We are a contractor that sets leaf vegetables in growers' greenhouses and builds its own machines. Planting by hand is slow and hard on the back. We need a battery-electric ride-on transplanter that straddles the bed. Two seated workers feed it from standard plug trays; one of them also drives. It works all shift in damp, warm air, on loose soil, and is hosed down afterwards.

Either worker must be able to stop every drive, even if one stop circuit has failed. Riders' legs must be kept from the planting tools. A buried stone must not break anything.

We laser-cut, fold, saw, weld, turn and mill. Regular suppliers cover castings, forgings, mouldings, printed parts, rubber, springs, gears, coatings and electronics.

| Need | Target or limit |
|---|---|
| Volume | 12 a year |
| Output | at least 6,000 plants an hour |
| Rows | 6 in a pass, 130 to 170 mm apart |
| Spacing in the row | 160 mm |
| Planting depth | 30 to 50 mm |
| Trays | 450 x 270 mm, 60 cells at 45 mm; plugs 40 mm square, 38 mm high |
| Beds | up to 900 mm wide and 50 mm high, with 250 mm paths |
| Tools above the bed when turning | at least 75 mm |
| Soil force on a planting tool | 150 N upward |
| Travel | at least 1 km/h |
| Mean soil pressure, loaded | at most 25 kPa |
| Load | two workers of 85 kg, 10 kg of trays in use; 1,000 N on a foothold |
| Supply | 48 V, 8 hours at 250 W mean |
| Length, width, height | at most 2,100, 1,600, 2,000 mm |
| Empty mass | at most 600 kg |

---

**What the bed and the clock demand**

1. **Pace.** 6,000 plants an hour over six rows is 16.7 a minute in each. I design for 20, which gives 7,200 an hour and a creep of 20 x 160 / 60 = 53 mm/s. Each worker then handles one plug a second.

2. **Tracks, not wheels.** At the limits the machine weighs (600 + 180) x 9.81 = 7.65 kN, which needs 0.31 m² at 25 kPa. Four tyres 200 mm wide, which fit the paths, would each need 380 mm of contact. A tyre flattened by 25 mm has that only at a radius of about 0.75 m. Two belts 124 mm wide, on rollers that span 1,310 mm, give 0.325 m². The belts stand 1,032 mm apart inside, so a 900 mm bed passes between them.

3. **Track drive.** I assume a friction of 0.6 and a loaded weight of 6.8 kN. A skid turn then asks 0.6 x 6,800 x 1.31 / 4 = 1,340 N m, or 1,160 N at each track, plus rolling drag. A 750 W motor, a 60:1 worm box and an 11:17 chain give 140 N m, which is 1,470 N at the belt's 95.5 mm radius. The peak is 250 N m. Top speed is 1.14 km/h.

**A hole that doesn't smear**

4. **Five-bar arms.** In the soil the tool must move rearward as fast as the machine advances: 160 / 2π = 25.5 mm per radian. A beak on a plain crank would need a 25.5 mm throw, and its loop would be only 51 mm high. Two cranks at equal speed, of 45 and 60 mm throw, with an arm and a link, free the height from the bottom speed. The tip dips 43 mm below soil level and rises about 170 mm above it.

5. **Three modules, two rows each.** Each centre plate carries one row on either side, half a turn apart, so that only three beaks dig at once. Rows stand 144 mm apart. The outer modules slide 20 mm outward in slots, which opens the gap between modules to 164 mm. The front apron comes off for this.

6. **Stones.** The link is an 800 N gas spring. It acts 135 mm from the crank pin and the tip lies 512 mm away, so it yields at about 800 x 135 / 512 = 211 N, above the 150 N of normal digging. Its 25 mm stroke lets the tip rise about 90 mm. A rigid link would pass the blow to the cranks.

7. **Opening the jaws.** A cam and a Bowden cable swing each jaw 10°. The cable pulls 100 mm from the jaw's pivot, so 360 N gives at most 360 x 100 / 170 / 2 = 106 N at each lip, less what the closing springs take. The lips part by 60 mm for the 40 mm plug.

8. **Planting torque.** I estimate 17 N m for each cam opening in soil. Three at once, with the carousels, ask about 60 N m. The 100:1 worm box is rated at 40 N m, with 80 allowed for moments, and the driver's current is limited to suit. At 80 N m the 25 mm shaft, taken as 21 mm at its key seats, sees 44 MPa. A 25 N m limiter with one re-engagement angle protects each module's cranks and keeps their timing.

**Hands that can't keep a machine's time**

9. **Carousels.** Dropping plugs straight into beaks would tie the hands to each loop. Six cups over each module turn at a third of the crank speed and give the workers a store. Each cup is 64 mm wide inside at its foot, and the plug's diagonal is 57 mm. Alternate cups have plain and tailed flaps, which open over different chutes. A shear pin lets go at 8.5 N m.

10. **Seats behind the feed.** Riders face forward, 445 mm above the footrest. A fixed board stands before their knees and a screen between their legs and the beaks. The batteries lie under the seats. The front cross tube carries the footrest on four arms.

**Raising the planter level**

11. **Two guided screws.** A single central actuator would stand where the middle module works. Instead each tower holds a 30 mm rod, two ball bushings and a self-locking 1,500 N actuator. Together they can lift about 300 kg. Travel runs from -20 to +180 mm, and an ultrasonic sensor ahead of the beaks follows the bed.

    The guard bar alone would leave the cranks open from the front, and from the sides over the tracks. Aprons of 2 mm aluminium close the front, and the sides back to the towers, from the box to 40 mm above the bed. They rise with the planter, so the controller runs the planting drive only while the lift stands at 75 mm or less and the sensor finds the planter at most 20 mm above its height for 43 mm holes. The door above has a catch that only a screwdriver releases.

**Power and stopping**

12. **Supply.** Four 12 V, 55 Ah lead batteries hold 2,640 Wh; the shift needs 2,000.

13. **Two stop channels.** One contact of each stop button drops the main contactor. Another opens the enable loop to all drivers and lift bridges. Either channel cuts the drives and lets the brakes fall.

14. **Cables.** They leave the cabinet through one sealed plate. Those that run forward pass the steps in steel ducts, and four of them reach the planter by a standing loop with slack for the whole lift.

**Making twelve a year**

- Chassis: S235 plate and tube, laser-cut, folded or sawn, welded and painted. Sleeves keep through bolts from crushing the tubes.
- Planter frame, arms and beaks: stainless 304, because wet soil scours paint. Folds have inside radii near the sheet's thickness, and corners have relief.
- Crankshafts: turned 42CrMo4 with milled flats. Cranks are laser-cut and broached to a light press fit.
- Arm hubs: bearing seats are bored after welding, which would distort finished ones.
- Cups: moulded ASA, 216 a year, with draft for the core and two side slides. Flaps are printed in nylon powder.
- Edges that hands meet are broken by 0.2 to 0.3 mm.
- Bought: gearmotors, actuators, bevel boxes, gas springs, limiters, chains, belts, bearings, seats, batteries and switchgear.

**Assembly and service**

1. Lay wheels and sprocket in each belt, lower the track frame over them and push the axle bolts through.
2. Fit track shafts, gearmotors, chains and guards.
3. Bolt the rear frame and towers to the tracks; fit carriages, rods and actuators.
4. Build the modules on the bench. Lift the complete planting shaft into its open hangers, clamp and shim the modules, then time the chains and screw on the side aprons.
5. Bolt the planter to the lift; add screen, box, shelf, front apron, roof and rack.
6. Fit batteries, cabinet, console and harness, then the post covers. Test each stop channel alone.

For service, the front door opens on the planting drive, once a screwdriver has released its catch. Seen from the front, the batteries slide out to the left once the lid, the clamp and the left tie rod are out.

**Check against the brief**

| Target | Verdict |
|---|---|
| Volume | processes suit 12 a year; the cup mould is not costed |
| Output | set for 7,200 an hour; the planting reducer's heat and the workers' pace to be tested |
| Rows | met, six, 144 to 164 mm apart |
| Spacing | set for 160 mm; slip to be tested |
| Depth | 43 mm by geometry; depth control to be tested |
| Trays and plugs | trays met, two take 901 mm of the 970 mm shelf; a plug that falls askew, up to 57 mm across, can stick between jaw walls 51 mm apart, or in the tube above, 56 mm inside: both must be wider, and be tested |
| Beds | met, 1,032 mm between belts for 900; belts of 124 mm fit the 250 mm paths, and the lift takes up the 50 mm |
| Turning clearance | 180 - 43 - 50 = 87 mm, and 83 mm with the jaws open, but 71 mm once the 12 mm lugs sink in: missed if the cranks stop with a beak at its lowest; the controller has yet to park them half-way, as the model is drawn, which leaves about 140 mm |
| Soil force, stones | release near 211 N; to be tested |
| Travel | 1.14 km/h; to be tested loaded |
| Soil pressure | met as a mean, 6.8 / 0.325 = 21 kPa of 25; higher at the rear |
| Seats, shelf, foothold | to be load-tested |
| Supply | 2,640 Wh held; mean draw to be tested |
| Size | met, about 1,821 x 1,396 x 1,782 mm of 2,100 x 1,600 x 2,000, without trays on the rack's top |
| Mass | estimates run from 456 to 520 kg; to be weighed |
| Stops | two channels; to be tested |
| Riders' legs | met, board and screen overlap by at least 27 mm over the whole lift, as do screen and toe board |
| Damp, hosing | not shown: the cable plate is IP65, but gearmotors, actuators and sensors need a stated rating, and the plain chains a rustproof finish |

Weak spots. All stay open and hold up the release:

- The aprons leave gaps: 40 mm over the bed, and up to 60 mm before the planting drive stops; 90 mm over the path beside a 50 mm bed, and up to 110 mm before the drive stops; 48 mm beside the tracks; 28 mm between the box and the towers; and 40 mm between the towers and the screen. ISO 13857 asks for 850 mm behind long slots over 20 mm wide; the outer arms stand nearer, so closer sheets or skirts must shut them. A reach test has to show whether a hand still gets through them to the cranks or the arms.
- Riders lean well forward to the trays and the cups, which strains the backs that the machine should spare: that need is missed. Both must come within reach of an upright rider; a mock-up has to show how shelf, carousels, knee board and seats must move for that. The model that follows doesn't have it yet.
- The planting reducer passes its continuous rating for part of each turn. The modules must open their jaws one after another, or a larger box must go in.
- A shift takes three quarters of the lead batteries' charge, which shortens their life. Whether the buyer wants larger or lithium ones is still to be asked.
- The arm bearings take only about 125 N sideways at a tip, so the beaks must be lifted before a turn. The controller has yet to bar steering until they are, and the bearings must be sized for a stone struck off-centre.
- The track chain guards stand 32 mm outside the outer rows, and 12 mm at the widest setting, so broad leaves may brush them. The buyer's leaf widths, not yet known, decide how far the guards must move.

design.py (build123d, millimetres) builds the pieces and their assembly, and ends with product, the parts list, where each made piece names the folder of its shop programs. Its other words: bodies: what moves as one, the first standing still; joins: how the copies of a body hold; joints: a tree, each at 0 in the pose drawn; stops: copies that meet at the end of a range; loops: pins that close a linkage; couples: gears, screws, belts and cables; followers: pushed along until they touch; rolls: how it runs on the floor; springs: their two ends; cables: drawn only; order: each copy with the way it comes from, and how far; show: about six seconds of the product at work; along: threaded on before the wire is fixed; digs: goes into the ground; carries: the load of its use; yearly: how many are made in a year; spec: the ratings, loads, sizes and flows of such a product; drives: what moves each axis; tools: tool points with their payload. Part 1 of 5:

FILE: design.py
"""Ride-on electric vegetable transplanter: two rubber tracks, a portal with a lift, three two-row planting modules."""

import functools
import math
from contextlib import contextmanager

from build123d import *


# Tracks. Places in a side view are (y, z); the machine drives toward -y.
TRACK_X, FRAME_W, PLATE_T = 578, 144, 4
CAP_Z, CAP_T, CAP_Y = 352, 8, (-85, 1440)
CAP_WINDOWS = [(25, 165), (220, 380)]  # under the tower's foot
NOSE_Y, SKIRT_Z, SLOT_END, WINDOW_Z = -243, 62, -110, (165, 285)
WINDOWS = [(85, 540), (630, 1230)]  # ends
BELT_W, BELT_T, LUG_H, BELT_PITCH = 124, 13, 12, 60
WHEEL_R, WHEEL_W, WHEEL_GROOVE, SEAL_W = 60, 88, 48, 7
WHEEL_SHOULDER = WHEEL_W / 2 - SEAL_W - 12  # a seal and a 6005 lie in each seat
AXLE_D, AXLE_HOLE, AXLE_BOLT = 25, 17, 16
ROLLER_Z, ROLLER_PITCH = WHEEL_R + BELT_T + LUG_H, 262
ROLLERS = [(-70 + ROLLER_PITCH * i, ROLLER_Z) for i in range(6)]
IDLER = (-150, 243)
TOP_ROLLER = (585, IDLER[1])
SPROCKET_R, SPROCKET_T, SPROCKET_TEETH, HUB_D, HUB_L = 89, 15, 10, 45, 60
SPROCKET = (1393, IDLER[1] + WHEEL_R - SPROCKET_R)  # for a belt of 62 pitches
JACK_Y, JACK_X, LUG_T, BLOCK_A, BLOCK_T = -10, 12, 12, 36, 20
SHAFT_D, KEY_W, KEY_H, KEY_DEEP, HUB_KEYWAY = 25, 8, 7, 4, 15.8  # DIN 6885
FLANGE_BOLTS, FLANGE_T, INSERT_SCREW, PAD_T = 99, 13, 31, 12  # UCFL205
DRIVE_Y, DRIVE_IN, DRIVE_FOOT, MOTOR_PLATE_T = 1333, 50, 72, 10  # for a chain of 38 links
DRIVE = (DRIVE_Y, CAP_Z + MOTOR_PLATE_T + DRIVE_FOOT)
DRIVE_BOLTS = [(u, v) for u in (-42.5, 42.5) for v in (-50, 50)]  # NMRV063
MOTOR_PLATE_BOLTS = [(u, v) for u in (14, 52) for v in (-60, 60)]
TRACK_CHAIN_X, GUARD_X, GUARD_BACK, GUARD_T, GUARD_Y, GUARD_Z = 128, 186, 114, 1.2, (1278, 1458), (150, 490)
GUARD_POSTS = [(1298, 300), (1442, 300)]
CHAIN_12B = dict(pitch=19.05, roller=12.07, inner=11.7, outer=22.5, high=16.1, tooth=11)
CHAIN_06B = dict(pitch=9.525, roller=6.35, inner=5.8, outer=12, high=8.2, tooth=5)
TRACK_TEETH, TIMING_TEETH = (11, 17), 19
TRACK_HUB_X, MOTOR_HUB, AXLE_HUB = TRACK_CHAIN_X - CHAIN_12B["tooth"] / 2, (46, 40), (50, 56)  # diameter and length; each key fills its hub, and bears 80 MPa at the rated torque
DUCT_X, DUCT_Y, DUCT_Z, DUCT_SCREW_X, DUCT_SCREW_Y = (492, 526), (420, 796), 305, 516, (450, 608, 766)  # covers the cables beside the step

# Portal, roof and rack
POST_X, POST_TOP, COVER_T, COVER_RETURN = (515, 650), 1444, 1, 80
COVER_SCREW_X, COVER_SCREW_Z = 532, (519, 1297)
COVER_REAR_X, COVER_REAR_Z, COVER_LUG_T = 632, (519, 900), 3
TOWER_W, TOWER_T, COLUMN, TAB_T = 120, 8, 60, 5
MAST_X, MAST_Y = (518, 598), (240, 360)  # width
FOOT_Z = CAP_Z + TOWER_T
FOOT_BOLTS = [(u, v) for u in (-46, 46) for v in (35, 205, 385)]
ROOF_X, ROOF_W, ROOF_H, ROOF_Y, ROOF_LINK_X, ROOF_SIDE_Y = 562, 60, 30, (50, 330), 381, 110
ROOF_BOLT_X, ROOF_SIDE_BOLT, ROOF_WALL = 535, 140, 1.5
RACK_X, RACK_Y, RACK_Z, RACK_POST, RACK_RAIL = 606, (90, 370), (1485, 1780), 25, 20
RACK_LEVELS, RACK_SLOPES, RACK_FOOT_REACH, RACK_SHEET_T = (1500, 1645, 1770), (0, 6, 6), 37.5, 0.8  # the upper shelves fall toward the riders
RACK_BOLT_Y = [y + u * ((RACK_POST - RACK_RAIL) / 2 + RACK_FOOT_REACH) for y, u in zip(RACK_Y, (1, -1))]
CONSOLE_X, CONSOLE_Y, CONSOLE_Z = (-645, -515), (364, 495), (950, 1434)

# Lift
ROD_D, ROD_Y, LIFT = 30, 191, (-20, 180)
ROD_ROOM = 3  # under the roof, for the 2.1 by which rod and tower may stray; the rod still stands 5 deep in the tower's top
CARRIAGE_X, CARRIAGE_T, CARRIAGE_Y, CARRIAGE_Z = 500, 5, (85, 226), (690, 1110)
BUSH_BOLTS, BUSH_FLANGE, COLLAR_H = 21.2, 10, 16  # LMK30
BUSH_PAD_T, BUSH_LIFT = 3, 2.5  # rubber, free and squeezed
RAM_X, RAM_Y, RAM_PINS, CLEVIS, CLEVIS_T = 535, 120, 395, 30, 6
GUSSET_Y, GUSSET_TOP, GUSSET_BOLTS = (150, 394), 857, (180, 360)
CARRIAGE_BOLTS = [(y, z) for y in (168, 210) for z in (780, 840)]

# Planter frame, box and shelf
BOX_X, BOX_Y, BOX_Z, BOX_T = 487, (-298, 142), (507, 731), 1.5
DOOR_X, DOOR_Z, DOOR_OPEN, HINGE_X, LATCH_X = (-403, -3), 542, 264.8, (-363, -43), -186
BOX_SCREW_X, BOX_SCREW_Z = 416, 517
TUBE, GUARD_HALF, GUARD_BOTTOM = 40, 436, 271
SIDE_X, SIDE_W, SIDE_Y, ARM_END = 405, 80, (-294, 230), 475
SIDE_ARM_X = SIDE_X + SIDE_W - TUBE / 2
GUARD_MID = BOX_Y[0] + BOX_T + TUBE / 2
RAIL_TOP, INNER = BOX_Z[1] - BOX_T, GUARD_HALF - TUBE
RAIL_LOW, FRONT_RAIL_Z, REAR_RAIL_Y = RAIL_TOP - TUBE, 529, 117
CLAMP_T, CLAMP_X, CLAMP_Z, ROW_SETTING, SHIM_T = 6, 41, 280, 20, 3
CLAMP_Y = (GUARD_MID + TUBE + 4, REAR_RAIL_Y - TUBE)
UPPER_PAD_Z = RAIL_LOW - 2 * CLAMP_T - SHIM_T
HANGER_X, BRACKET_X, HANGER_T, SHAFT_GATE = 410, -98, 6, 28
SHELF_X, SHELF_Y, SHELF_Z, SHELF_TUBE, SHELF_T = 481, (-90, 340), 983, 25, 1.2  # deep enough to draw a tray back over the cups that aren't fed
LEG_X, LEG_Y, LEG_SPACER, LEG_PLUG = 440, (-66, 450), 27, 12
TRAY_CELLS, TRAY_PITCH, TRAY_H = (10, 6), 45, 38
CLAMP_SCREW, CLAMP_WAYS = 29, (8, 19, 30, 41)  # the cable clamps at both ends of the planter's loop
LOOP_X, LOOP_CLAMP_Z, LOOP_CLAMP_Y, LOOP_TOP = (512, SIDE_ARM_X - CLAMP_SCREW), 790, 418, 1100
SCREEN_Y, SCREEN_Z, SCREEN_T, SCREEN_SCREWS = (400, 515), (300, 752), 1.5, (410, 467)  # between the riders' legs and the beaks
APRON_X, APRON_Y, APRON_Z, APRON_T = (GUARD_HALF + RACK_RAIL, CARRIAGE_X), (BOX_Y[0] + BOX_T, 140), (40, BOX_Z[0] - 1), 2  # they shut the cranks in, down to just above the bed
APRON_WING_Z, APRON_STRUT_Z, APRON_HOLD = 290, (291, 410), (-150, 150)  # the wings pass over the tracks' jack lugs
APRON_SCREW_X, APRON_SCREW_Z = (-300, 0, 300), (350, 480)  # on the guard bar and on its uprights
APRON_SCREWS = [(x, GUARD_BOTTOM + TUBE / 2) for x in APRON_SCREW_X] + [(u * BOX_SCREW_X, z) for u in (-1, 1) for z in APRON_SCREW_Z]

# Planting modules: a double-crank five-bar on each side of a centre plate, half a turn apart
MODULE_PITCH, ROW_X, MODULE_T, BASE = 288, 72, 6, 25
LOWER, UPPER, MAIN = (-145, 350), (-10, 559), (-152, 620)  # for chains of 90 and 128 links
LOWER_R, UPPER_R, CRANK_POSE, TIMING_LINKS = 45, 60, 6, 90
UPPER_LAG = 360 / TIMING_TEETH * (math.dist(LOWER, UPPER) / CHAIN_06B["pitch"] % 1 + 0.5)  # as the taut chain sets it, with the upper sprocket turned half round
ARM_PIN, ARM_T, LINK_L, CRANK_T, PIN_HOLE = 135, 12, 210, 12, 16
ARM_HUB_D, ARM_HUB_L, ARM_SEAT, ARM_JOURNAL, ARM_BEARING_W = 36, 40, 27.98, 15, 7  # two 6902, 33 apart, bear 125 N sideways at the tip
EYE_BORE, EYE_W, EYE_REACH, EYE_THREAD = 10, 14, 43, 20  # rod ends ISO 12240-4 K, M10
STRUT_D, STRUT_L, STRUT_STROKE = 22, 80, 25  # the link is a gas spring: it stays out against its own stop, and lets the tip rise 90 on a stone
JOURNAL, FLATS, FLATS_GRIP, HOUSING_D, HOUSING_PCD, HOUSING_BEARING_W, SPACER_D = 17, 13, 0.03, 50, 62, 12, 23  # for bearings 6203
HOUSING_LEFT, LOWER_RIGHT, UPPER_RIGHT = 15, 28, 46  # on the right, where no timing chain runs, the housings reach out to the cranks
TIMING_X, CAM_X, LOWER_X, ARM_HUB_X, ARM_X, UPPER_X, LINK_X, FEED_X = 21, 32, 44, 58.5, 64, 52, 85, 29
CAM_BASE, CAM_HIGH, CAM_NOSE, CAM_DWELL, CAM_ANGLE, CAM_T, CAM_HOLES = 42, 52, 30, 21, -28, 8, 26
LEVER_ARM, LEVER_X, LEVER_T, LEVER_HALF, FOLLOWER_R, STOP_T = 60, 22, 8, 10, 8, 8  # the roller runs on the cam's middle
WIRE_ARM, WIRE_FREE, WIRE_D, WIRE_HOLE, SHEATH_D, SHEATH_L, ADJUSTER_H = 105, 40, 1.6, 2.5, 5, 400, 18  # the wire travels 17.5
TENSIONER_D, TENSIONER_L, TENSIONER_FLANGE, TENSIONER_TRAVEL, RIDER_L, RIDER_AT = 40, 30, 3, 35, 34, 80
LIMITER_L = 52
HANDLE, HANDLE_D, HANDLE_L, HANDLE_TAIL, HANDLE_THREAD = (-166, 444), 10, 124, 11, 32
PLATE_REAR, DEPTH_SENSOR, DEPTH_SENSOR_L, DEPTH_LUG_T = 62, (86, 356), 60, 4  # on the middle module, ahead of the beaks

# Beaks. A beak's origin lies between its jaw pivots.
# No press wheels follow them: the machine works finely tilled greenhouse beds, whose loose soil falls back round the plug as the jaws rise.
BEAK_AT, BEAK_TILT = (500, -115), 4
BEAK_TUBE, BEAK_Z, HOPPER_H, HOPPER_MOUTH = 60, (-12, 170), 64, (82, 110)
JAW_PIVOT, JAW_TOP, JAW_TIP, JAW_W, JAW_OPEN, SHELL_T, CHEEK_T = 37, -10, -170, 71, 10, 1.5, 5
JAW_THROAT, JAW_LIP, JAW_POINT, FINGER_D = 50, 30, 24, 14  # the side walls stay 50 apart, and the lips open to 60, for plugs of 40 square
HORN, SPRING_SEAT, WIRE_X, WIRE_Y, STOP_Z, PULL_Z, PULL_T = 32, 17, 20, -137, 120, -24, 6

FEED_Y, FEED_FLOOR, FEED_FLOOR_T, FEED_INPUT_Z, BEVEL_H = 366, 604, 4, 654, 78
CUPS, CUP_R, CUP_D, CUP_RIM, CUP_Z, CUP_H, CUP_POSE = 6, 88, 72, 86, 770, 105, 186  # so timed, a plug falls into a shut beak near the top of its loop
CARRIER_Z, CARRIER_T, CUP_SCREW_R, SPINDLE_D = 815, 5, 40, 34
SHEAR_PIN_D, SHEAR_PIN_Z, DOG_H, DOG_RAMP, DOG_R = 4, 2.5, 6.5, 16, 2.5  # a one-way dog in the spindle's foot
REST_Z, REST_T = 778, 2
FLAP_HINGE, FLAP_R, FLAP_TAIL, FLAP_OPEN, FLAP_DROP = 42, 33, 43.5, 70, 4
DECK_GAP = 2.5  # a flap rides on its free edge alone, so the cup's ears clear a welded deck
DECK_T, DECK_Z, HOOP_R, HOOP_D, HOOP_TURN, LEDGE_R = 2, CUP_Z - 0.5 - FLAP_DROP - DECK_GAP, 139, 6, 359.8, 126
RAMP_R, RAMP_L, RAMP_SLOPE = (84, 104), 38, 35  # narrow, so that it meets a hanging flap's face and never its rim
RAMP_AT, DECK_END, LEDGE_END, DROPS = 80, 185, 324, (210, 330)
DECK_POSTS, DECK_POST_R = (50, 130, 270), HOOP_R + HOOP_D / 2  # outside the tail of a hanging flap
CHUTE_D, CHUTE_H = 70, 80
FEED_BEARER, BEARER_FROM = (20, 40), 70
TUNNEL_X, TUNNEL_Y, TUNNEL_Z = 52, (BOX_Y[1] + 1, 296.5, FEED_Y - 29), 690  # over the feed chain
CAP_X, CAP_BOLTS = (19, 57, 78), [(69, 2), (69, 27)]  # over its sprocket, about the spindle
BEVEL_SCREWS = [(u, v) for u in (-16, 16) for v in (-20, 20)]
BREATHER, BREATHER_D, BREATHER_R, BREATHER_TOP = (-16, 195), 4, 26, 742  # the swan neck behind the box vents the bevel box above the dirt
BARB_Z, BARB_L, BEVEL_BODY = 670, 8, (48, 56)

# Rear frame and batteries
CROSS_Y, CROSS_X, CROSS_W, CROSS_H, SMALL = (830, 1210), 630, 60, 40, 30
CROSS_BOLTS, FLOOR_Z = (540, 610), CAP_Z + CROSS_H
BRACE_X = (240, 450)  # on the front and the rear cross tube
SEAT_X, SEAT_Y, SEAT_Z, SEAT_POST_X, SEAT_BOLTS = 250, 1120, 780, 400, (110, 70)  # 670 from backrest to knee board, and 445 from footrest to cushion
FOOTREST_Y, TOE_BOARD, OUTRIGGER_X, BEARER_X = 580, 120, (150, 450), 200
KNEE_Y, KNEE_Z, KNEE_BOARD_T = 548, (700, 960), 4  # a fixed guard before the cups and the lift; the screen's top edge never comes below it
KNEE_HALF, KNEE_SCREW_X, KNEE_SCREW_Z = OUTRIGGER_X[1] + SMALL / 2, (-300, 0, 300), (720, 900)
BATTERY, BATTERY_GAP, TRAY_X, TIE_X, LID_Z = (138, 229, 210), 8, 318, 299, 650
BATTERY_PITCH = BATTERY[0] + BATTERY_GAP
BATTERY_Y, BATTERY_Z = sum(CROSS_Y) / 2, FLOOR_Z + 2

# Cabinet
CABINET_X, CABINET_Y, CABINET_TOP, CABINET_T = (482, 687), (880, 1170), 835, 1.5
CABINET_BOLTS = [(u, v) for u in (-40, 40) for v in (920, 1130)]

X, Y, Z = Vector(1, 0, 0), Vector(0, 1, 0), Vector(0, 0, 1)
PITCH = {3: 0.5, 4: 0.7, 5: 0.8, 6: 1, 8: 1.25, 10: 1.5, 12: 1.75, 16: 2}
CLEAR = {3: 3.4, 4: 4.5, 5: 5.5, 6: 6.6, 8: 9, 10: 11, 12: 13.5}
SLEEVE_HOLE = {6: 10.25, 8: 13.25, 10: 16.25, 12: 18.25}  # for the sleeves that keep a bolt from crushing a tube
PILOT = 3.8  # for 4.8 tapping screws
LIP_H, HEM_LEG = 16, 6  # the shelves' lips end in a hem, for the wrists that pass over them
EDGE_BREAK, THIN_BREAK = 0.3, 0.2  # on cut edges that a hand meets; the second in sheet of 1 and under
CUT = Mode.SUBTRACT
STANDING = (Align.CENTER, Align.CENTER, Align.MIN)


# ---------------------------------------------------------------- geometry of the mechanism

def polar(r, angle, about=(0, 0)):
    return about[0] + r * math.cos(math.radians(angle)), about[1] + r * math.sin(math.radians(angle))


def heading(a, b):
    return math.degrees(math.atan2(b[1] - a[1], b[0] - a[0]))


def turned_by(point, angle, about):
    return polar(point[1], angle + 90, polar(point[0], angle, about))


def corner(a, b, side_a, side_b):
    """The heading of the side that leaves a, right of the line a to b, in a triangle with those sides."""
    d = math.dist(a, b)
    return heading(a, b) - math.degrees(math.acos((side_a ** 2 + d ** 2 - side_b ** 2) / (2 * side_a * d)))


def five_bar(crank):
    """Lower crank pin, upper crank pin and the arm's angle."""
    low, high = polar(LOWER_R, crank, LOWER), polar(UPPER_R, crank - UPPER_LAG, UPPER)
    return low, high, corner(low, high, ARM_PIN, LINK_L)


STRAND = heading(LOWER, UPPER)
LEVER_PIVOT = turned_by((LEVER_ARM, -(CAM_BASE + CAM_HIGH) / 2 - FOLLOWER_R), STRAND, LOWER)
WIRE_ANCHOR = (LEVER_PIVOT[0] + WIRE_ARM, LEVER_PIVOT[1] - WIRE_FREE)
SENSOR = polar(UPPER_R, STRAND + 180, UPPER)
FEED_INPUT = (FEED_Y, FEED_INPUT_Z)


def lever_angle(cam_r):
    """The lever's heading, from roller to pivot, with the roller on that radius of the cam."""
    return 2 * heading(LEVER_PIVOT, LOWER) - corner(LEVER_PIVOT, LOWER, LEVER_ARM, cam_r + FOLLOWER_R) + 180


LEVER_SWING = lever_angle(CAM_HIGH) - lever_angle(CAM_BASE)


def pitch_r(chain, teeth):
    return chain["pitch"] / 2 / math.sin(math.pi / teeth)


def tensioner_at(bow):
    """The roll's centre when it bows the slack strand out by that much."""
    return turned_by((math.dist(MAIN, LOWER) / 2, TENSIONER_R - pitch_r(CHAIN_06B, TIMING_TEETH) - bow), heading(MAIN, LOWER), MAIN)


TENSIONER_R = (TENSIONER_D + CHAIN_06B["high"]) / 2 + 0.1
TIMING_SLACK = (TIMING_LINKS - TIMING_TEETH) * CHAIN_06B["pitch"] - math.dist(LOWER, UPPER) - math.dist(UPPER, MAIN) - math.dist(MAIN, LOWER)
TENSIONER = tensioner_at(math.sqrt(TIMING_SLACK * math.dist(MAIN, LOWER) / 2))


def rider_at(bow):
    """The rider's centre when it lifts the feed chain's slack strand by that much; its whole travel takes up one link."""
    return turned_by((RIDER_AT, bow - TENSIONER_R - pitch_r(CHAIN_06B, TIMING_TEETH)), heading(MAIN, FEED_INPUT), MAIN)


def wraps(wheels):
    """For wheels (centre, radius) in anticlockwise order: the angles at which a belt meets and leaves each."""
    leave = [heading(a, b) - math.degrees(math.acos((r - s) / math.dist(a, b))) for (a, r), (b, s) in zip(wheels, wheels[1:] + wheels[:1])]
    return [(leave[k - 1], leave[k - 1] + (leave[k] - leave[k - 1]) % 360) for k in range(len(wheels))]


def spring_length(opening):
    return 2 * (JAW_PIVOT - turned_by((SPRING_SEAT, HORN), -opening, (0, 0))[0])


def flap_angle(angle, tailed):
    """How far a flap hangs with its cup at that angle: open, on the ramp's crest, by its tail on the ledge, or on the deck."""
    if DROPS[tailed] < angle or angle < RAMP_AT - 60:
        return FLAP_OPEN
    reach = FLAP_HINGE - polar(RAMP_R[0], RAMP_AT - angle)[1] if angle < RAMP_AT else FLAP_HINGE + 5 if angle > DROPS[0] else FLAP_HINGE + FLAP_R
    return math.degrees(math.asin(DECK_GAP / reach))


# ---------------------------------------------------------------- features

def outline(points, mode=Mode.ADD):
    """A polygon in the open sketch; a third number rounds that corner."""
    with BuildSketch(mode=Mode.PRIVATE) as shape:
        Polygon(*[p[:2] for p in points], align=None)
        for x, y, r in (p for p in points if len(p) > 2):
            fillet(shape.vertices().sort_by_distance((x, y, 0))[0], r)
    add(shape.sketch, mode=mode)


def panel(x0, x1, y0, y1, r=0, mode=Mode.ADD):
    with Locations(((x0 + x1) / 2, (y0 + y1) / 2)):
        RectangleRounded(abs(x1 - x0), abs(y1 - y0), r, mode=mode) if r else Rectangle(abs(x1 - x0), abs(y1 - y0), mode=mode)


def holes(d, points, mode=CUT):
    with Locations(*points):
        Circle(d / 2, mode=mode)


def slots(d, length, points, angle=0):
    with Locations(*points):
        SlotCenterToCenter(length, d, rotation=angle, mode=CUT)


def band(wheels, grow=0, mode=Mode.ADD):
    """The area that a taut belt round these wheels encloses, in the open sketch."""
    turns = wraps(wheels)
    with BuildSketch(mode=Mode.PRIVATE) as shape:
        with BuildLine():
            for k, ((centre, r), (a, b)) in enumerate(zip(wheels, turns)):
                ThreePointArc(*(polar(r + grow, t, centre) for t in (a, (a + b) / 2, b)))
                after, s = wheels[(k + 1) % len(wheels)]
                Line(polar(r + grow, b, centre), polar(s + grow, b, after))
        make_face()
    add(shape.sketch, mode=mode)


def sector(r0, r1, a, b, mode=Mode.ADD):
    with BuildSketch(mode=Mode.PRIVATE) as shape:
        with BuildLine():
            for r in (r0, r1):
                ThreePointArc(*(polar(r, t) for t in (a, (a + b) / 2, b)))
            for t in (a, b):
                Line(polar(r0, t), polar(r1, t))
        make_face()
    add(shape.sketch, mode=mode)


def flatted_hole(play=-FLATS_GRIP):
    """The crankshaft's section with its two flats; cranks and sprockets are broached to a light press fit."""
    with BuildSketch(mode=Mode.PRIVATE) as shape:
        Circle((JOURNAL + play) / 2)
        Rectangle(2 * JOURNAL, FLATS + play, mode=Mode.INTERSECT)
    add(shape.sketch, mode=CUT)


def folded(points, t, r=None):
    """The section of a bent sheet: points run along one face, the metal lies on their left."""
    r, near, far = r or t, [], []
    for k, p in enumerate(points):
        a = heading(points[k - 1], p) if k else heading(p, points[1])
        turn = (heading(p, points[k + 1]) - a + 180) % 360 - 180 if k < len(points) - 1 else 0
        q = polar(t / math.cos(math.radians(turn / 2)), a + turn / 2 + 90, p)
        near.append((*p, r + t if turn > 0 else r) if abs(turn) > 1 else p)
        far.append((*q, r if turn > 0 else r + t) if abs(turn) > 1 else q)
    outline(near + far[::-1])


def hem(end, way, t):
    """An open hem that turns left, one thickness in radius, on a sheet whose outer face ends at that point, heading that way."""
    with BuildSketch(mode=Mode.PRIVATE) as shape:
        sector(t, 2 * t, -90, 90)
        panel(-HEM_LEG, 0, t, 2 * t)
    add(shape.sketch.moved(Pos(*polar(2 * t, way + 90, end)) * Rot(0, 0, way)))


def break_edges(part, size):
    """Chamfers the outline and the windows of the open sheet piece on both its sides, round the bends too."""
    if not size:
        return
    beside = {}
    for face in part.faces():
        for edge in face.edges():
            beside.setdefault(edge, []).append(face)
    smooth = {edge for edge, faces in beside.items() if faces[0].normal_at(edge @ 0.5).dot(faces[-1].normal_at(edge @ 0.5)) > 0.999}
    sides = list(part.faces().sort_by(SortBy.AREA)[-2:])
    for face in sides:
        sides += {other for edge in face.edges() if edge in smooth for other in beside[edge] if other not in sides}
    chamfer([edge for face in sides for edge in face.edges() if edge not in smooth and not edge.is_closed], size)


def block(x0, x1, y0, y1, z0, z1, mode=Mode.ADD):
    with Locations(((x0 + x1) / 2, (y0 + y1) / 2, (z0 + z1) / 2)):
        Box(abs(x1 - x0), abs(y1 - y0), abs(z1 - z0), mode=mode)


def boss(d, at, way, length, mode=Mode.ADD):
    with Locations(Plane(at, z_dir=way)):
        Cylinder(d / 2, length, align=STANDING, mode=mode)


def drill(d, points, way, depth):
    with Locations(*(Plane(p, z_dir=way) for p in points)):
        Cylinder(d / 2, depth, align=STANDING, mode=CUT)


def tapped(d, at, way, depth):
    """A blind thread, with the tap drill three pitches deeper."""
    core, deep = round(d - PITCH[d], 1), depth + 3 * PITCH[d]
    drill(d, [at], way, depth)
    drill(core, [at], way, deep)
    with Locations(Plane(Vector(at) + way * deep, z_dir=way)):
        Cone(core / 2, 0, 0.3 * core, align=STANDING, mode=CUT)


def spin(points, mode=Mode.ADD):
    """Revolves (radius, z) about Z; a third number chamfers that corner."""
    profile = []
    for k, p in enumerate(points):
        profile += [polar(p[2], heading(p, q), p) for q in (points[k - 1], points[(k + 1) % len(points)])] if len(p) > 2 else [p]
    with BuildSketch(Plane.XZ, mode=Mode.PRIVATE) as section:
        Polygon(*profile, align=None)
    revolve(section.sketch, Axis.Z, mode=mode)


def square_tube(w, h, wall, length):
    with BuildSketch(mode=Mode.PRIVATE) as section:
        RectangleRounded(w, h, 2 * wall)
        RectangleRounded(w - 2 * wall, h - 2 * wall, wall, mode=CUT)
    extrude(section.sketch, length)


def keyway(at, length):
    """A closed key seat along Z in the +x side of a 25 mm shaft."""
    with BuildSketch(Plane((SHAFT_D / 2 - KEY_DEEP, 0, at), x_dir=Z, z_dir=X), mode=Mode.PRIVATE) as seat:
        SlotOverall(length, KEY_W)
    extrude(seat.sketch, KEY_DEEP, mode=CUT)


def chain_teeth(chain, teeth):
    """A sprocket's outline, with a roller seat on +x."""
    r, seat = pitch_r(chain, teeth), chain["roller"] / 2 + 0.15
    with BuildSketch(mode=Mode.PRIVATE) as gap:
        band([((r, 0), seat), ((r + 2 * seat, 0), 1.9 * seat)])
    Circle(r + 0.8 * seat)
    with PolarLocations(0, teeth):
        add(gap.sketch, mode=CUT)


def plain_tube(w, h, wall, length, across_x=(), across_y=(), edge=0):
    """Square tube along Z, drilled right through: each hole is (d, z). edge: the chamfer inside and outside both ends."""
    with BuildPart() as part:
        square_tube(w, h, wall, length)
        if edge:
            chamfer(part.faces().filter_by(Plane.XY).edges(), edge)
        for d, z in across_x:
            drill(d, [(-w / 2, 0, z)], X, w)
        for d, z in across_y:
            drill(d, [(0, -h / 2, z)], Y, h)
    return part.part


def sleeve(outside, bore, length, edge=0.5):
    with BuildPart() as part:
        spin([(bore / 2, 0, edge), (outside / 2, 0, edge), (outside / 2, length, edge), (bore / 2, length, edge)])
    return part.part


def rod(d, length, bore=0):
    with BuildPart() as part:
        with BuildSketch():
            Circle(d / 2)
            if bore:
                Circle(bore / 2, mode=CUT)
        extrude(amount=length)
    return part.part


# ---------------------------------------------------------------- tracks

def make_track_plate(edge=EDGE_BREAK):
    top, slot = CAP_Z - CAP_T, AXLE_HOLE / 2
    with BuildPart() as part:
        with BuildSketch():
            outline([(NOSE_Y, IDLER[1] + slot), (NOSE_Y + 6, 296, 40), (CAP_Y[0], 320), (CAP_Y[0], top), (CAP_Y[1], top), (1475, 290, 30),
                     (1475, 150, 40), (1290, SKIRT_Z, 40), (-135, SKIRT_Z, 10), (NOSE_Y, IDLER[1] - slot)])
            slots(AXLE_HOLE, 2 * (SLOT_END - NOSE_Y), [(NOSE_Y, IDLER[1])])
            for y0, y1 in WINDOWS:
                panel(y0, y1, *WINDOW_Z, 12, CUT)
            holes(AXLE_HOLE, [*ROLLERS, TOP_ROLLER])
            holes(40, [SPROCKET])
            holes(14, [polar(FLANGE_BOLTS / 2, a, SPROCKET) for a in (0, 180)])
        extrude(amount=PLATE_T)
        break_edges(part, edge)
    return part.part


def make_track_cap(edge=EDGE_BREAK):
    """+x is outboard. The cabinet's holes are in both caps, so that the frames are alike."""
    with BuildPart() as part:
        with BuildSketch():
            panel(-FRAME_W / 2, FRAME_W / 2, *CAP_Y, 2)
            holes(8, [*FOOT_BOLTS, *CABINET_BOLTS, *[(u, DRIVE_Y + v) for u, v in MOTOR_PLATE_BOLTS]])
            holes(10, [(u - TRACK_X, v) for u in CROSS_BOLTS for v in CROSS_Y])
            holes(5, [(DUCT_SCREW_X - TRACK_X, y) for y in DUCT_SCREW_Y])
            for y0, y1 in CAP_WINDOWS:
                panel(-32, 32, y0, y1, 12, CUT)
        extrude(amount=CAP_T)
        break_edges(part, edge)
    return part.part


def make_cable_duct(edge=EDGE_BREAK):
    """A channel that hooks over the track cap's inner edge, and is shut by the track plate; about its middle"""
    (x0, x1), plate = DUCT_X, TRACK_X - FRAME_W / 2
    with BuildPart() as part:
        with BuildSketch(Plane.XZ):
            folded([(x1, CAP_Z + GUARD_T), (x0, CAP_Z + GUARD_T), (x0, DUCT_Z), (plate - 1, DUCT_Z)], GUARD_T)
        extrude(amount=(DUCT_Y[1] - DUCT_Y[0]) / 2, both=True)
        drill(CLEAR[5], [(DUCT_SCREW_X, y - sum(DUCT_Y) / 2, CAP_Z) for y in DUCT_SCREW_Y], Z, GUARD_T)
        break_edges(part, edge)
    return part.part


def make_jack_lug():
    with BuildPart() as part:
        with BuildSketch():
            outline([(0, -25), (32, -25, 6), (32, 25, 6), (0, 25)])
            holes(12, [(JACK_X, 0)])
        extrude(amount=LUG_T)
    return part.part


def make_idler_block():
    with BuildPart() as part:
        with BuildSketch():
            RectangleRounded(BLOCK_A, BLOCK_A, 4)
            holes(AXLE_HOLE, [(0, 0)])
        extrude(amount=BLOCK_T)
    return part.part


def make_bearing_pad():
    with BuildPart() as part:
        with BuildSketch():
            RectangleRounded(130, 70, 20)
            holes(40, [(0, 0)])
            holes(12, [(-FLANGE_BOLTS / 2, 0), (FLANGE_BOLTS / 2, 0)])
        extrude(amount=PAD_T)
    return part.part


def make_track_wheel():  # twin discs that straddle the guide lugs, P7 seats for two 6005, which stay tight in warm aluminium
    w, g, seat, r = WHEEL_W / 2, WHEEL_GROOVE / 2, WHEEL_SHOULDER, 46.965 / 2
    with BuildPart() as part:
        spin([(r, -w, 0.5), (WHEEL_R, -w, 2), (WHEEL_R, -g), (32, -g), (32, g), (WHEEL_R, g), (WHEEL_R, w, 2), (r, w, 0.5),
              (r, seat), (20.5, seat), (20.5, -seat), (r, -seat)])
    return part.part


def make_axle_sleeve():
    w, seat, r = FRAME_W / 2 - PLATE_T, WHEEL_SHOULDER, AXLE_D / 2
    with BuildPart() as part:
        spin([(8.25, -w, 1), (r, -w, 1), (r, -seat), (15, -seat), (15, seat), (r, seat), (r, w, 1), (8.25, w, 1)])
    return part.part


def make_track_sprocket():
    with BuildPart() as part:
        with BuildSketch():
            Circle(SPROCKET_R)
            with PolarLocations(0, SPROCKET_TEETH):
                outline([(SPROCKET_R - 4, -13), (SPROCKET_R + 9, -6, 3), (SPROCKET_R + 9, 6, 3), (SPROCKET_R - 4, 13)])
            holes(HUB_D + 0.4, [(0, 0)])
            holes(32, [polar(55, 72 * k) for k in range(5)])
        extrude(amount=SPROCKET_T)
    return part.part


def make_sprocket_hub():
    with BuildPart() as part:
        spin([(SHAFT_D / 2, 0, 0.5), (HUB_D / 2, 0, 1), (HUB_D / 2, HUB_L, 1), (SHAFT_D / 2, HUB_L, 0.5)])
        block(0, HUB_KEYWAY, -KEY_W / 2, KEY_W / 2, 0, HUB_L, CUT)
    return part.part


SPROCKET_KEYS = [(0, AXLE_HUB[1]), (TRACK_HUB_X + AXLE_HUB[1] / 2, AXLE_HUB[1])]


def make_sprocket_shaft():  # +z is inboard
    with BuildPart() as part:
        spin([(0, -120), (SHAFT_D / 2, -120, 1), (SHAFT_D / 2, GUARD_X - 4, 1), (0, GUARD_X - 4)])
        for at, length in SPROCKET_KEYS:
            keyway(at, length)
    return part.part


def make_hub_spacer():
    return rod(34, FRAME_W / 2 + PAD_T + 2 - HUB_L / 2, 26)


def make_motor_plate():  # its slots tension the chain, and shims go under it when they are used up
    with BuildPart() as part:
        with BuildSketch():
            panel(-DRIVE_IN - 54, 66, -82, 82, 8)
            holes(8, [(u - DRIVE_IN, v) for u, v in DRIVE_BOLTS])
            slots(CLEAR[8], 20, MOTOR_PLATE_BOLTS, 90)
        extrude(amount=MOTOR_PLATE_T)
    return part.part


def make_chain_guard(edge=EDGE_BREAK):  # a pan, which clamps the guard's back against the posts' shoulders
    (y0, y1), (z0, z1), deep, relief = GUARD_Y, GUARD_Z, GUARD_X - GUARD_BACK, 2 * GUARD_T + 1.5
    with BuildPart() as part:
        with BuildSketch(Plane.XY.offset(z0 + relief)):
            folded([(deep, y1), (0, y1), (0, y0), (deep, y0)], GUARD_T)
        extrude(amount=z1 - z0 - 2 * relief)
        with BuildSketch(Plane.XZ.offset(relief - y1)):
            folded([(deep, z1), (0, z1), (0, z0), (deep, z0)], GUARD_T)
        extrude(amount=y1 - y0 - 2 * relief)
        drill(CLEAR[6], [(0, *p) for p in GUARD_POSTS], X, GUARD_T)
        break_edges(part, edge)
    return part.part


def make_left_chain_guard(edge=EDGE_BREAK):
    with BuildPart() as part:
        add(make_chain_guard(edge))
        mirror(about=Plane.YZ, mode=Mode.REPLACE)
    return part.part


def make_guard_back(edge=EDGE_BREAK):
    with BuildPart() as part:
        with BuildSketch():
            panel(*GUARD_Y, *GUARD_Z, 3)
            holes(44, [SPROCKET])
            holes(60, [DRIVE])
            holes(12.5, GUARD_POSTS)
        extrude(amount=GUARD_T)
        break_edges(part, edge)
    return part.part


def make_guard_post():
    shoulder, length = (x - GUARD_T - FRAME_W / 2 for x in (GUARD_BACK, GUARD_X))
    with BuildPart() as part:
        spin([(0, 0), (8, 0, 0.5), (8, shoulder), (6, shoulder), (6, length, 0.5), (0, length)])
        tapped(6, (0, 0, length), -Z, 14)
    return part.part


# ---------------------------------------------------------------- towers, lift, roof and rack

def make_tower_foot():
    with BuildPart() as part:
        with BuildSketch():
            panel(-TOWER_W / 2, TOWER_W / 2, 3, 400, 4)
            holes(CLEAR[8], FOOT_BOLTS)
            holes(ROD_D + 0.3, [(0, ROD_Y)])
        extrude(amount=TOWER_T)
    return part.part


def make_tower_top(edge=EDGE_BREAK):  # +x is outboard
    with BuildPart() as part:
        with BuildSketch():
            panel(-TOWER_W / 2, TOWER_W / 2, 3, MAST_Y[1], 4)
            holes(8, [*[(ROOF_BOLT_X - TRACK_X, y) for y in ROOF_Y], (ROOF_X + ROOF_W / 2 - TRACK_X, ROOF_SIDE_BOLT)])
            holes(ROD_D + 0.3, [(0, ROD_Y)])
        extrude(amount=TOWER_T)
        break_edges(part, edge)
    return part.part


def make_tower_column():
    return plain_tube(COLUMN, COLUMN, 1.5, POST_TOP - TOWER_T - FOOT_Z)


def make_tower_mast():  # the pilot hole serves the cable clamp on the right tower
    deep = MAST_Y[1] - MAST_Y[0]
    with BuildPart() as part:
        square_tube(MAST_X[1] - MAST_X[0], deep, 2, POST_TOP - TOWER_T - FOOT_Z)
        drill(PILOT, [(LOOP_X[0] + CLAMP_SCREW - sum(MAST_X) / 2, deep / 2, LOOP_CLAMP_Z - FOOT_Z)], -Y, 2)
    return part.part


def make_cover_tab():
    with BuildPart() as part:
        with BuildSketch():
            panel(-12, 44, -14, 14, 3)
            holes(5, [(0, 0)])
        extrude(amount=TAB_T)
    return part.part


def make_cover_lug():
    with BuildPart() as part:
        with BuildSketch():
            panel(-54, 12, -16, 16, 3)
            holes(CLEAR[5], [(0, 0)])
        extrude(amount=COVER_LUG_T)
    return part.part


def make_post_cover(edge=THIN_BREAK):  # draws off forward, under the roof
    (x0, x1), rear = POST_X, MAST_Y[1]
    with BuildPart() as part:
        with BuildSketch(Plane.XY.offset(CAP_Z + 1)):
            folded([(x0, COVER_RETURN), (x0, 0), (x1, 0), (x1, rear), (TRACK_X + TOWER_W / 2 + 2, rear)], COVER_T)
        extrude(amount=POST_TOP - CAP_Z - 1)
        block(COVER_REAR_X - 12, TRACK_X + TOWER_W / 2 + 2, rear - COVER_T, rear, FOOT_Z + 8, POST_TOP - TOWER_T - 2)
        drill(CLEAR[5], [(COVER_SCREW_X, 0, z) for z in COVER_SCREW_Z], Y, COVER_T)
        drill(6.4, [(COVER_REAR_X, rear, z) for z in COVER_REAR_Z], -Y, COVER_T)
        break_edges(part, edge)
    return part.part


def make_left_post_cover(edge=THIN_BREAK):
    with BuildPart() as part:
        add(make_post_cover(edge))
        mirror(about=Plane.YZ, mode=Mode.REPLACE)
    return part.part


def make_guide_rod():  # hollow shafting; it stands on the track cap, and a collar keeps it there
    return rod(ROD_D, POST_TOP - CAP_Z - ROD_ROOM, 18)


def make_lift_carriage():  # turned over on the left, so it has the gusset's holes at both ends
    (z0, z1), reach = CARRIAGE_Z, TRACK_X + 37
    with BuildPart() as part:
        with BuildSketch(Plane.XZ.offset(-CARRIAGE_Y[1])):
            folded([(reach, z1), (CARRIAGE_X, z1), (CARRIAGE_X, z0), (reach, z0)], CARRIAGE_T, 6)
        extrude(amount=2 * (CARRIAGE_Y[1] - ROD_Y))
        block(CARRIAGE_X, CARRIAGE_X + CARRIAGE_T, CARRIAGE_Y[0], ROD_Y, z0 + 30, z1 - 30)
        drill(45.5, [(TRACK_X, ROD_Y, z0)], Z, z1 - z0)
        drill(CLEAR[10], [(CARRIAGE_X, y, at) for y, z in CARRIAGE_BOLTS for at in (z, z0 + z1 - z)], X, CARRIAGE_T)
        drill(CLEAR[6], [(TRACK_X + u, ROD_Y + v, z0) for u in (-BUSH_BOLTS, BUSH_BOLTS) for v in (-BUSH_BOLTS, BUSH_BOLTS)], Z, z1 - z0)
    return part.part


def make_bushing_pad():  # with the rod through, the four screws level a bushing on it, whatever the bend's error
    with BuildPart() as part:
        with BuildSketch():
            RectangleRounded(58, 58, 6)
            holes(45.5, [(0, 0)])
            holes(CLEAR[6], [(u, v) for u in (-BUSH_BOLTS, BUSH_BOLTS) for v in (-BUSH_BOLTS, BUSH_BOLTS)])
        extrude(amount=BUSH_PAD_T)
    return part.part


def make_lift_gusset():
    (y0, y1), t, foot = GUSSET_Y, CARRIAGE_T, RAIL_LOW - CARRIAGE_T
    with BuildPart() as part:
        with BuildSketch(Plane.XZ.offset(-y1)):
            folded([(SIDE_ARM_X - TUBE / 2, foot), (CARRIAGE_X, foot), (CARRIAGE_X, GUSSET_TOP)], t, 6)
        extrude(amount=y1 - y0)
        with BuildSketch(Plane.YZ.offset(CARRIAGE_X - t)):
            outline([(261, GUSSET_TOP), (y1, foot + 32), (y1, GUSSET_TOP)])
        extrude(amount=t, mode=CUT)
        drill(CLEAR[12], [(SIDE_ARM_X, y, foot) for y in GUSSET_BOLTS], Z, t)
        drill(CLEAR[10], [(CARRIAGE_X, *p) for p in CARRIAGE_BOLTS], -X, t)
    return part.part


def make_left_lift_gusset():
    with BuildPart() as part:
        add(make_lift_gusset())
        mirror(about=Plane.YZ, mode=Mode.REPLACE)
    return part.part


def make_clevis_lug():
    with BuildPart() as part:
        with BuildSketch():
            outline([(0, -15), (CLEVIS + 15, -15, 14), (CLEVIS + 15, 15, 14), (0, 15)])
            holes(10.4, [(CLEVIS, 0)])
        extrude(amount=CLEVIS_T)
    return part.part


def make_roof_front_beam():
    return plain_tube(ROOF_W, ROOF_H, ROOF_WALL, 2 * ROOF_X, across_y=[(SLEEVE_HOLE[8], ROOF_X + u * ROOF_BOLT_X) for u in (-1, 1)])


def make_roof_rear_beam():
    return plain_tube(ROOF_W, ROOF_H, ROOF_WALL, 2 * ROOF_X, across_y=[(SLEEVE_HOLE[8], ROOF_X + u * x) for u in (-1, 1) for x in (ROOF_BOLT_X, ROOF_LINK_X)])


def make_roof_link():
    start = ROOF_Y[0] + ROOF_W / 2
    return plain_tube(ROOF_W, ROOF_H, ROOF_WALL, ROOF_Y[1] - ROOF_Y[0] - ROOF_W, across_y=[(SLEEVE_HOLE[8], RACK_BOLT_Y[0] - start)], edge=EDGE_BREAK)


def make_roof_side():
    return plain_tube(ROOF_W, ROOF_H, ROOF_WALL, MAST_Y[1] - ROOF_SIDE_Y, across_y=[(SLEEVE_HOLE[8], ROOF_SIDE_BOLT - ROOF_SIDE_Y)], edge=EDGE_BREAK)


def crush_sleeve(bolt, bore, length):
    return rod(SLEEVE_HOLE[bolt] - 0.25, length, bore)


def make_tube_sleeve():
    return crush_sleeve(8, 9, SMALL)


def make_roof_bush():  # takes a rack foot's bolt, and leaves the roof's underside smooth
    r = (SLEEVE_HOLE[8] - 0.25) / 2
    with BuildPart() as part:
        spin([(0, 0), (r, 0, 0.5), (r, ROOF_H, 0.5), (0, ROOF_H)])
        tapped(8, (0, 0, ROOF_H), -Z, 16)
    return part.part


def make_cross_sleeve():
    return crush_sleeve(10, 11, CROSS_H)


def make_rail_sleeve():
    return crush_sleeve(12, 13, TUBE)


def make_rack_sleeve():
    return crush_sleeve(6, 7, RACK_RAIL)


def make_rack_post():
    return plain_tube(RACK_POST, RACK_POST, 1.5, RACK_Z[1] - RACK_Z[0])


def make_rack_rail():
    return plain_tube(RACK_RAIL, RACK_RAIL, 1.5, 2 * (RACK_X - RACK_POST))


def make_rack_bottom_rail():
    half = RACK_X - RACK_POST
    return plain_tube(RACK_RAIL, RACK_RAIL, 1.5, 2 * half, across_x=[(SLEEVE_HOLE[6], half + u * ROOF_LINK_X) for u in (-1, 1)])


def make_rack_end_rail():
    return plain_tube(RACK_RAIL, RACK_RAIL, 1.5, RACK_Y[1] - RACK_Y[0] - 2 * RACK_POST)


def make_rack_shelf(edge=THIN_BREAK):  # its rear lip keeps the trays from sliding off
    half = (RACK_Y[1] - RACK_Y[0]) / 2 - 8
    with BuildPart() as part:
        with BuildSketch(Plane.YZ):
            folded([(-half, 0), (half, 0), (half, LIP_H - 2 * RACK_SHEET_T)], RACK_SHEET_T)
            hem((half, LIP_H - 2 * RACK_SHEET_T), 90, RACK_SHEET_T)
        extrude(amount=RACK_X - RACK_POST - 1, both=True)
        break_edges(part, edge)
    return part.part


def make_rack_foot():
    """Its origin lies on the roof, under the face that meets the rail."""
    rise = RACK_LEVELS[0] - POST_TOP - ROOF_H
    with BuildPart() as part:
        with BuildSketch(Plane.YZ.offset(-22)):
            folded([(-3, rise + 11), (-3, 0), (RACK_FOOT_REACH + 12, 0)], 3)
        extrude(amount=44)
        drill(CLEAR[6], [(0, -3, rise)], Y, 3)
        drill(CLEAR[8], [(0, RACK_FOOT_REACH, 0)], Z, 3)
    return part.part


# ---------------------------------------------------------------- planter frame, box and shelf

def make_guard_bar():
    with BuildPart() as part:
        square_tube(TUBE, TUBE, 2, 2 * GUARD_HALF)
        split(bisect_by=Plane((0, 0, TUBE / 2), z_dir=(-1, 0, 1)))
        split(bisect_by=Plane((0, 0, 2 * GUARD_HALF - TUBE / 2), z_dir=(-1, 0, -1)))
        drill(PILOT, [(0, TUBE / 2, GUARD_HALF + x) for x in APRON_SCREW_X], -Y, 2)
    return part.part


def make_guard_upright():
    """+x is inboard; drilled through, so that it serves on both sides."""
    with BuildPart() as part:
        square_tube(TUBE, TUBE, 2, RAIL_LOW - GUARD_BOTTOM)
        split(bisect_by=Plane((0, 0, TUBE / 2), z_dir=(-1, 0, 1)))
        drill(PILOT, [(0, -TUBE / 2, z - GUARD_BOTTOM) for z in (BOX_SCREW_Z, *APRON_SCREW_Z)], Y, TUBE)
    return part.part


def make_front_rail():
    with BuildPart() as part:
        square_tube(TUBE, TUBE, 2, 2 * INNER)
        drill(PILOT, [(BOX_SCREW_Z - FRONT_RAIL_Z, TUBE / 2, INNER)], -Y, 2)
    return part.part


def make_rear_rail():
    return plain_tube(TUBE, TUBE, 2, 2 * SIDE_X)

def make_side_rail():
    """+x is outboard."""
    with BuildPart() as part:
        square_tube(SIDE_W, TUBE, 2, SIDE_Y[1] - SIDE_Y[0])
        drill(SLEEVE_HOLE[12], [(SIDE_W / 2 - TUBE / 2, -TUBE / 2, GUSSET_BOLTS[0] - SIDE_Y[0])], Y, TUBE)
        drill(SLEEVE_HOLE[12], [(LEG_X - SIDE_X - SIDE_W / 2, -TUBE / 2, LEG_Y[0] - SIDE_Y[0])], Y, TUBE)
    return part.part


def make_side_arm():
    """The pilot hole in its underside serves the cable clamp on the right arm, those in its sides the screen."""
    with BuildPart() as part:
        add(plain_tube(TUBE, TUBE, 2, ARM_END - SIDE_Y[1], across_y=[(SLEEVE_HOLE[12], y - SIDE_Y[1]) for y in (GUSSET_BOLTS[1], LEG_Y[1])]))
        drill(PILOT, [(0, TUBE / 2, LOOP_CLAMP_Y - SIDE_Y[1])], -Y, 2)
        drill(PILOT, [(-TUBE / 2, 0, y - SIDE_Y[1]) for y in SCREEN_SCREWS], X, TUBE)
    return part.part


def clamp_rail(y0, y1, edge):
    """A flat with a hole for each clamp bolt; those of the outer modules are slots, which let the rows spread."""
    with BuildPart() as part:
        with BuildSketch():
            panel(-INNER + 6, INNER - 6, y0, y1, 2)
            holes(CLEAR[6], [(-CLAMP_X, 0), (CLAMP_X, 0)])
            slots(CLEAR[6], ROW_SETTING, [(s * (MODULE_PITCH + ROW_SETTING / 2 + u), 0) for s in (-1, 1) for u in (-CLAMP_X, CLAMP_X)])
        extrude(amount=CLAMP_T)
        break_edges(part, edge)
    return part.part


def make_lower_clamp_rail(edge=EDGE_BREAK):
    return clamp_rail(GUARD_MID + TUBE / 2 - CLAMP_Y[0], 16, edge)


def make_upper_clamp_rail(edge=EDGE_BREAK):
    return clamp_rail(-16, 45, edge)


def make_shaft_hanger():  # open below, so that the shaft goes in with all that it carries
    top = RAIL_LOW - MAIN[1]
    with BuildPart() as part:
        with BuildSketch():
            outline([(-68, top), (-68, -36, 20), (68, -36, 20), (68, top)])
            holes(36, [(0, 0)])
            panel(-SHAFT_GATE / 2, SHAFT_GATE / 2, -top, 0, 0, CUT)
            holes(CLEAR[12], [(-FLANGE_BOLTS / 2, 0), (FLANGE_BOLTS / 2, 0)])
        extrude(amount=HANGER_T)
    return part.part


def make_gearmotor_bracket():
    front, low = GUARD_MID + TUBE / 2 - MAIN[0], FRONT_RAIL_Z - MAIN[1]
    with BuildPart() as part:
        with BuildSketch():
            outline([(front, low - 16), (-50, low - 16, 20), (44, -44, 10), (44, 44, 10), (-44, 44, 10), (front, low + 16)])
            holes(44, [(0, 0)])
            panel(-SHAFT_GATE / 2, SHAFT_GATE / 2, low, 0, 0, CUT)
            holes(CLEAR[8], [polar(42.5, 45 + 90 * k) for k in range(4)])
        extrude(amount=HANGER_T)
    return part.part


PLANTING_HALF, WORM_X = HANGER_X + HANGER_T + 38, BRACKET_X - 46
PLANTING_KEYS = [(WORM_X, 70)] + [(u * (MODULE_PITCH + ROW_SETTING / 2) + x, 25 + ROW_SETTING * abs(u)) for u in (-1, 0, 1) for x in (-TIMING_X - LIMITER_L / 2, FEED_X + 12.5)]


def make_planting_shaft():  # the outer modules' sprockets slide on long keys
    with BuildPart() as part:
        spin([(0, -PLANTING_HALF), (SHAFT_D / 2, -PLANTING_HALF, 1), (SHAFT_D / 2, PLANTING_HALF, 1), (0, PLANTING_HALF)])
        for at, length in PLANTING_KEYS:
            keyway(at, length)
    return part.part


def make_front_box(edge=EDGE_BREAK):
    (y0, y1), (z0, z1), t = BOX_Y, BOX_Z, BOX_T
    with BuildPart() as part:
        with BuildSketch(Plane.YZ):
            folded([(y1, z1), (y0, z1), (y0, z0)], t)
        extrude(amount=BOX_X - 2 * t - 1.5, both=True)
        with BuildSketch(Plane.XZ.offset(-y1)):
            folded([(BOX_X, z0), (BOX_X, z1), (-BOX_X, z1), (-BOX_X, z0)], t)
        extrude(amount=y1 - y0 - 2 * t - 1.5)
        block(-BOX_X, BOX_X, y0, y0 + t, z0, z1 - 2 * t - 2)
        for s in (-1, 1):
            block(s * BOX_X, s * (BOX_X - t), y0 + t + 0.5, y1, z0, z1 - 2 * t - 2)
        block(*DOOR_X, y0, y0 + 2 * t + 1, DOOR_Z, z1, CUT)
        drill(CLEAR[5], [(u * BOX_SCREW_X, y0, BOX_SCREW_Z) for u in (-1, 0, 1)], Y, t)
        drill(22, [(u * LEG_X, LEG_Y[0], z1) for u in (-1, 1)], -Z, t)
        break_edges(part, edge)
    return part.part


def make_access_door(edge=EDGE_BREAK):
    with BuildPart() as part:
        with BuildSketch():
            panel(DOOR_X[0] + 1, DOOR_X[1] - 1, DOOR_Z + 1, BOX_Z[1] - 1, 1)
        extrude(amount=BOX_T)
        break_edges(part, edge)
    return part.part


def make_rear_screen(edge=EDGE_BREAK):  # its two tongues shut the gaps between the carousels
    (y0, y1), (z0, z1), t, half, relief = SCREEN_Y, SCREEN_Z, SCREEN_T, SIDE_X + SIDE_W, 2 * SCREEN_T + 1.5
    with BuildPart() as part:
        with BuildSketch(Plane.YZ):
            folded([(y1 - 75, z1), (y1, z1), (y1, z0 + 20)], t)
        extrude(amount=MODULE_PITCH, both=True)
        drill(2 * (HOOP_R + 9), [(u * MODULE_PITCH, FEED_Y, z1) for u in (-1, 0, 1)], Z, t)
        for x in (-MODULE_PITCH, 0, MODULE_PITCH):
            block(x - 72, x + 72, y0, y1 + t, z1 - relief, z1 + t, CUT)
        with BuildSketch(Plane.YZ):
            folded([(y1, z0 + 20), (y1, z0), (y1 - 16, z0)], t)
        extrude(amount=half - relief, both=True)
        with BuildSketch(Plane.XY.offset(z0 + relief)):
            folded([(-half, y0), (-half, y1), (half, y1), (half, y0)], t)
        extrude(amount=z1 - z0 - 2 * relief)
        drill(CLEAR[5], [(-half - t, y, RAIL_TOP - TUBE / 2) for y in SCREEN_SCREWS], X, 2 * (half + t))
        break_edges(part, edge)
    return part.part


def make_apron_strut():
    start = SIDE_Y[0]
    return plain_tube(RACK_RAIL, RACK_RAIL, 1.5, APRON_Y[1] - 10 - start, across_x=[(PILOT, sum(APRON_Y) / 2 + v - start) for v in APRON_HOLD], edge=EDGE_BREAK)


def make_side_apron(edge=EDGE_BREAK):
    """About its middle, so that it serves on both sides. Its wings reach out to the track and the tower, its top to the box"""
    (x0, x1), (z0, z1), t, relief = APRON_X, APRON_Z, APRON_T, 2 * APRON_T + 1.5
    half = (APRON_Y[1] - APRON_Y[0]) / 2
    with BuildPart() as part:
        with BuildSketch(Plane.XY.offset(APRON_WING_Z)):
            folded([(x1, half), (x0, half), (x0, -half), (x1, -half)], t)
        extrude(amount=z1 - relief - APRON_WING_Z)
        with BuildSketch(Plane.XZ):
            folded([(BOX_X, z1), (x0, z1), (x0, z0)], t)
        extrude(amount=half - relief, both=True)
        drill(CLEAR[5], [(x0, v, z) for v in APRON_HOLD for z in APRON_STRUT_Z], X, t)
        break_edges(part, edge)
    return part.part


def make_front_apron(edge=EDGE_BREAK):
    with BuildPart() as part:
        with BuildSketch():
            panel(-APRON_X[1], APRON_X[1], *APRON_Z, 8)
            holes(CLEAR[5], APRON_SCREWS)
        extrude(amount=APRON_T)
        break_edges(part, edge)
    return part.part


LEG_FOOT = RAIL_TOP + LEG_SPACER + 10.8


def make_shelf_leg():
    return plain_tube(SHELF_TUBE, SHELF_TUBE, 2, SHELF_Z - SHELF_TUBE - LEG_FOOT - LEG_PLUG)


def make_leg_foot():
    with BuildPart() as part:
        with BuildSketch():
            RectangleRounded(SHELF_TUBE, SHELF_TUBE, 4)
            holes(12, [(0, 0)])
        extrude(amount=LEG_PLUG)
    return part.part


def make_leg_spacer():
    return sleeve(20, 12.5, LEG_SPACER)


def make_shelf_front_bar():
    return plain_tube(SHELF_TUBE, SHELF_TUBE, 2, 2 * SHELF_X, edge=EDGE_BREAK)


def make_shelf_side_bar():
    return plain_tube(SHELF_TUBE, SHELF_TUBE, 2, LEG_Y[1] - LEG_Y[0], edge=EDGE_BREAK)


def make_shelf_rear_bar():
    return plain_tube(SHELF_TUBE, SHELF_TUBE, 2, 2 * SIDE_ARM_X - SHELF_TUBE)


def make_shelf_sheet(edge=EDGE_BREAK):
    front, lip = SHELF_Y[0] + 2 * SHELF_T, (SHELF_Y[1], LIP_H - 2 * SHELF_T)
    with BuildPart() as part:
        with BuildSketch(Plane.YZ):
            folded([(front, 0), (SHELF_Y[1], 0), lip], SHELF_T)
            hem((front, SHELF_T), 180, SHELF_T)
            hem(lip, 90, SHELF_T)
        extrude(amount=SHELF_X + 4, both=True)
        break_edges(part, edge)
    return part.part


# ---------------------------------------------------------------- planting module

def make_module_plate(edge=EDGE_BREAK):
    foot, top = CLAMP_Z + CLAMP_T + BASE, UPPER_PAD_Z
    with BuildPart() as part:
        with BuildSketch():
            outline([(-195, foot), (PLATE_REAR, foot, 12), (PLATE_REAR, 420, 60), (78, 500, 30), (150, FEED_FLOOR - FEED_BEARER[1]), (BEARER_FROM, FEED_FLOOR - FEED_BEARER[1]),
                     (BEARER_FROM, FEED_FLOOR), (150, FEED_FLOOR), (CLAMP_Y[1] + 16, 640), (CLAMP_Y[1] + 16, top), (CLAMP_Y[1] - 16, top), (25, 612, 15), (-35, 612, 15),
                     (-50, 626, 10), (-92, 626, 12), (-120, 560, 20), (-204, 508, 12), (-204, 468, 12), (-178, 448, 10), (-178, 410, 10), (-195, 385, 10)])
            holes(HOUSING_D + 0.3, [LOWER, UPPER])
            holes(5, [polar(HOUSING_PCD / 2, 90 + 120 * k, c) for c in (LOWER, UPPER) for k in range(3)])
            holes(16.3, [LEVER_PIVOT])
            holes(12.5, [SENSOR])
            slots(CLEAR[8], TENSIONER_TRAVEL, [tensioner_at(TENSIONER_TRAVEL / 2)], heading(MAIN, LOWER) + 90)
            slots(CLEAR[8], TENSIONER_TRAVEL, [rider_at(TENSIONER_TRAVEL / 2)], heading(MAIN, FEED_INPUT) + 90)
            holes(HANDLE_D + 0.3, [HANDLE])
            holes(64, [(-88, 470)])
            holes(56, [(20, 478), (5, 400)])
        extrude(amount=MODULE_T)
        break_edges(part, edge)
    return part.part


def make_module_base():
    return plain_tube(BASE, BASE, 2, 194)


def make_feed_bearer():
    return plain_tube(*FEED_BEARER, 2, FEED_Y + 34 - BEARER_FROM)


def make_module_handle():  # the module is slid by it when the rows are set; two nuts hold its threaded end
    return rod(HANDLE_D, HANDLE_TAIL + MODULE_T + HANDLE_L)


def make_handle_knob():
    return sleeve(18, HANDLE_D + 0.2, 10, 1)


def clamp_plate(t):
    with BuildPart() as part:
        with BuildSketch():
            RectangleRounded(2 * CLAMP_X + 24, 32, 4)
            holes(CLEAR[6], [(-CLAMP_X, 0), (CLAMP_X, 0)])
        extrude(amount=t)
    return part.part


def make_clamp_pad():
    return clamp_plate(CLAMP_T)


def make_clamp_shim():  # cut from the sheet, 1 to 5 thick, that fills the gap between the two weldments
    return clamp_plate(SHIM_T)


def make_sensor_lug():
    reach = DEPTH_SENSOR[0] - PLATE_REAR
    with BuildPart() as part:
        with BuildSketch():
            outline([(0, -12), (reach + 12, -12, 8), (reach + 12, 12, 8), (0, 12)])
            holes(12.5, [(reach, 0)])
        extrude(amount=DEPTH_LUG_T)
    return part.part
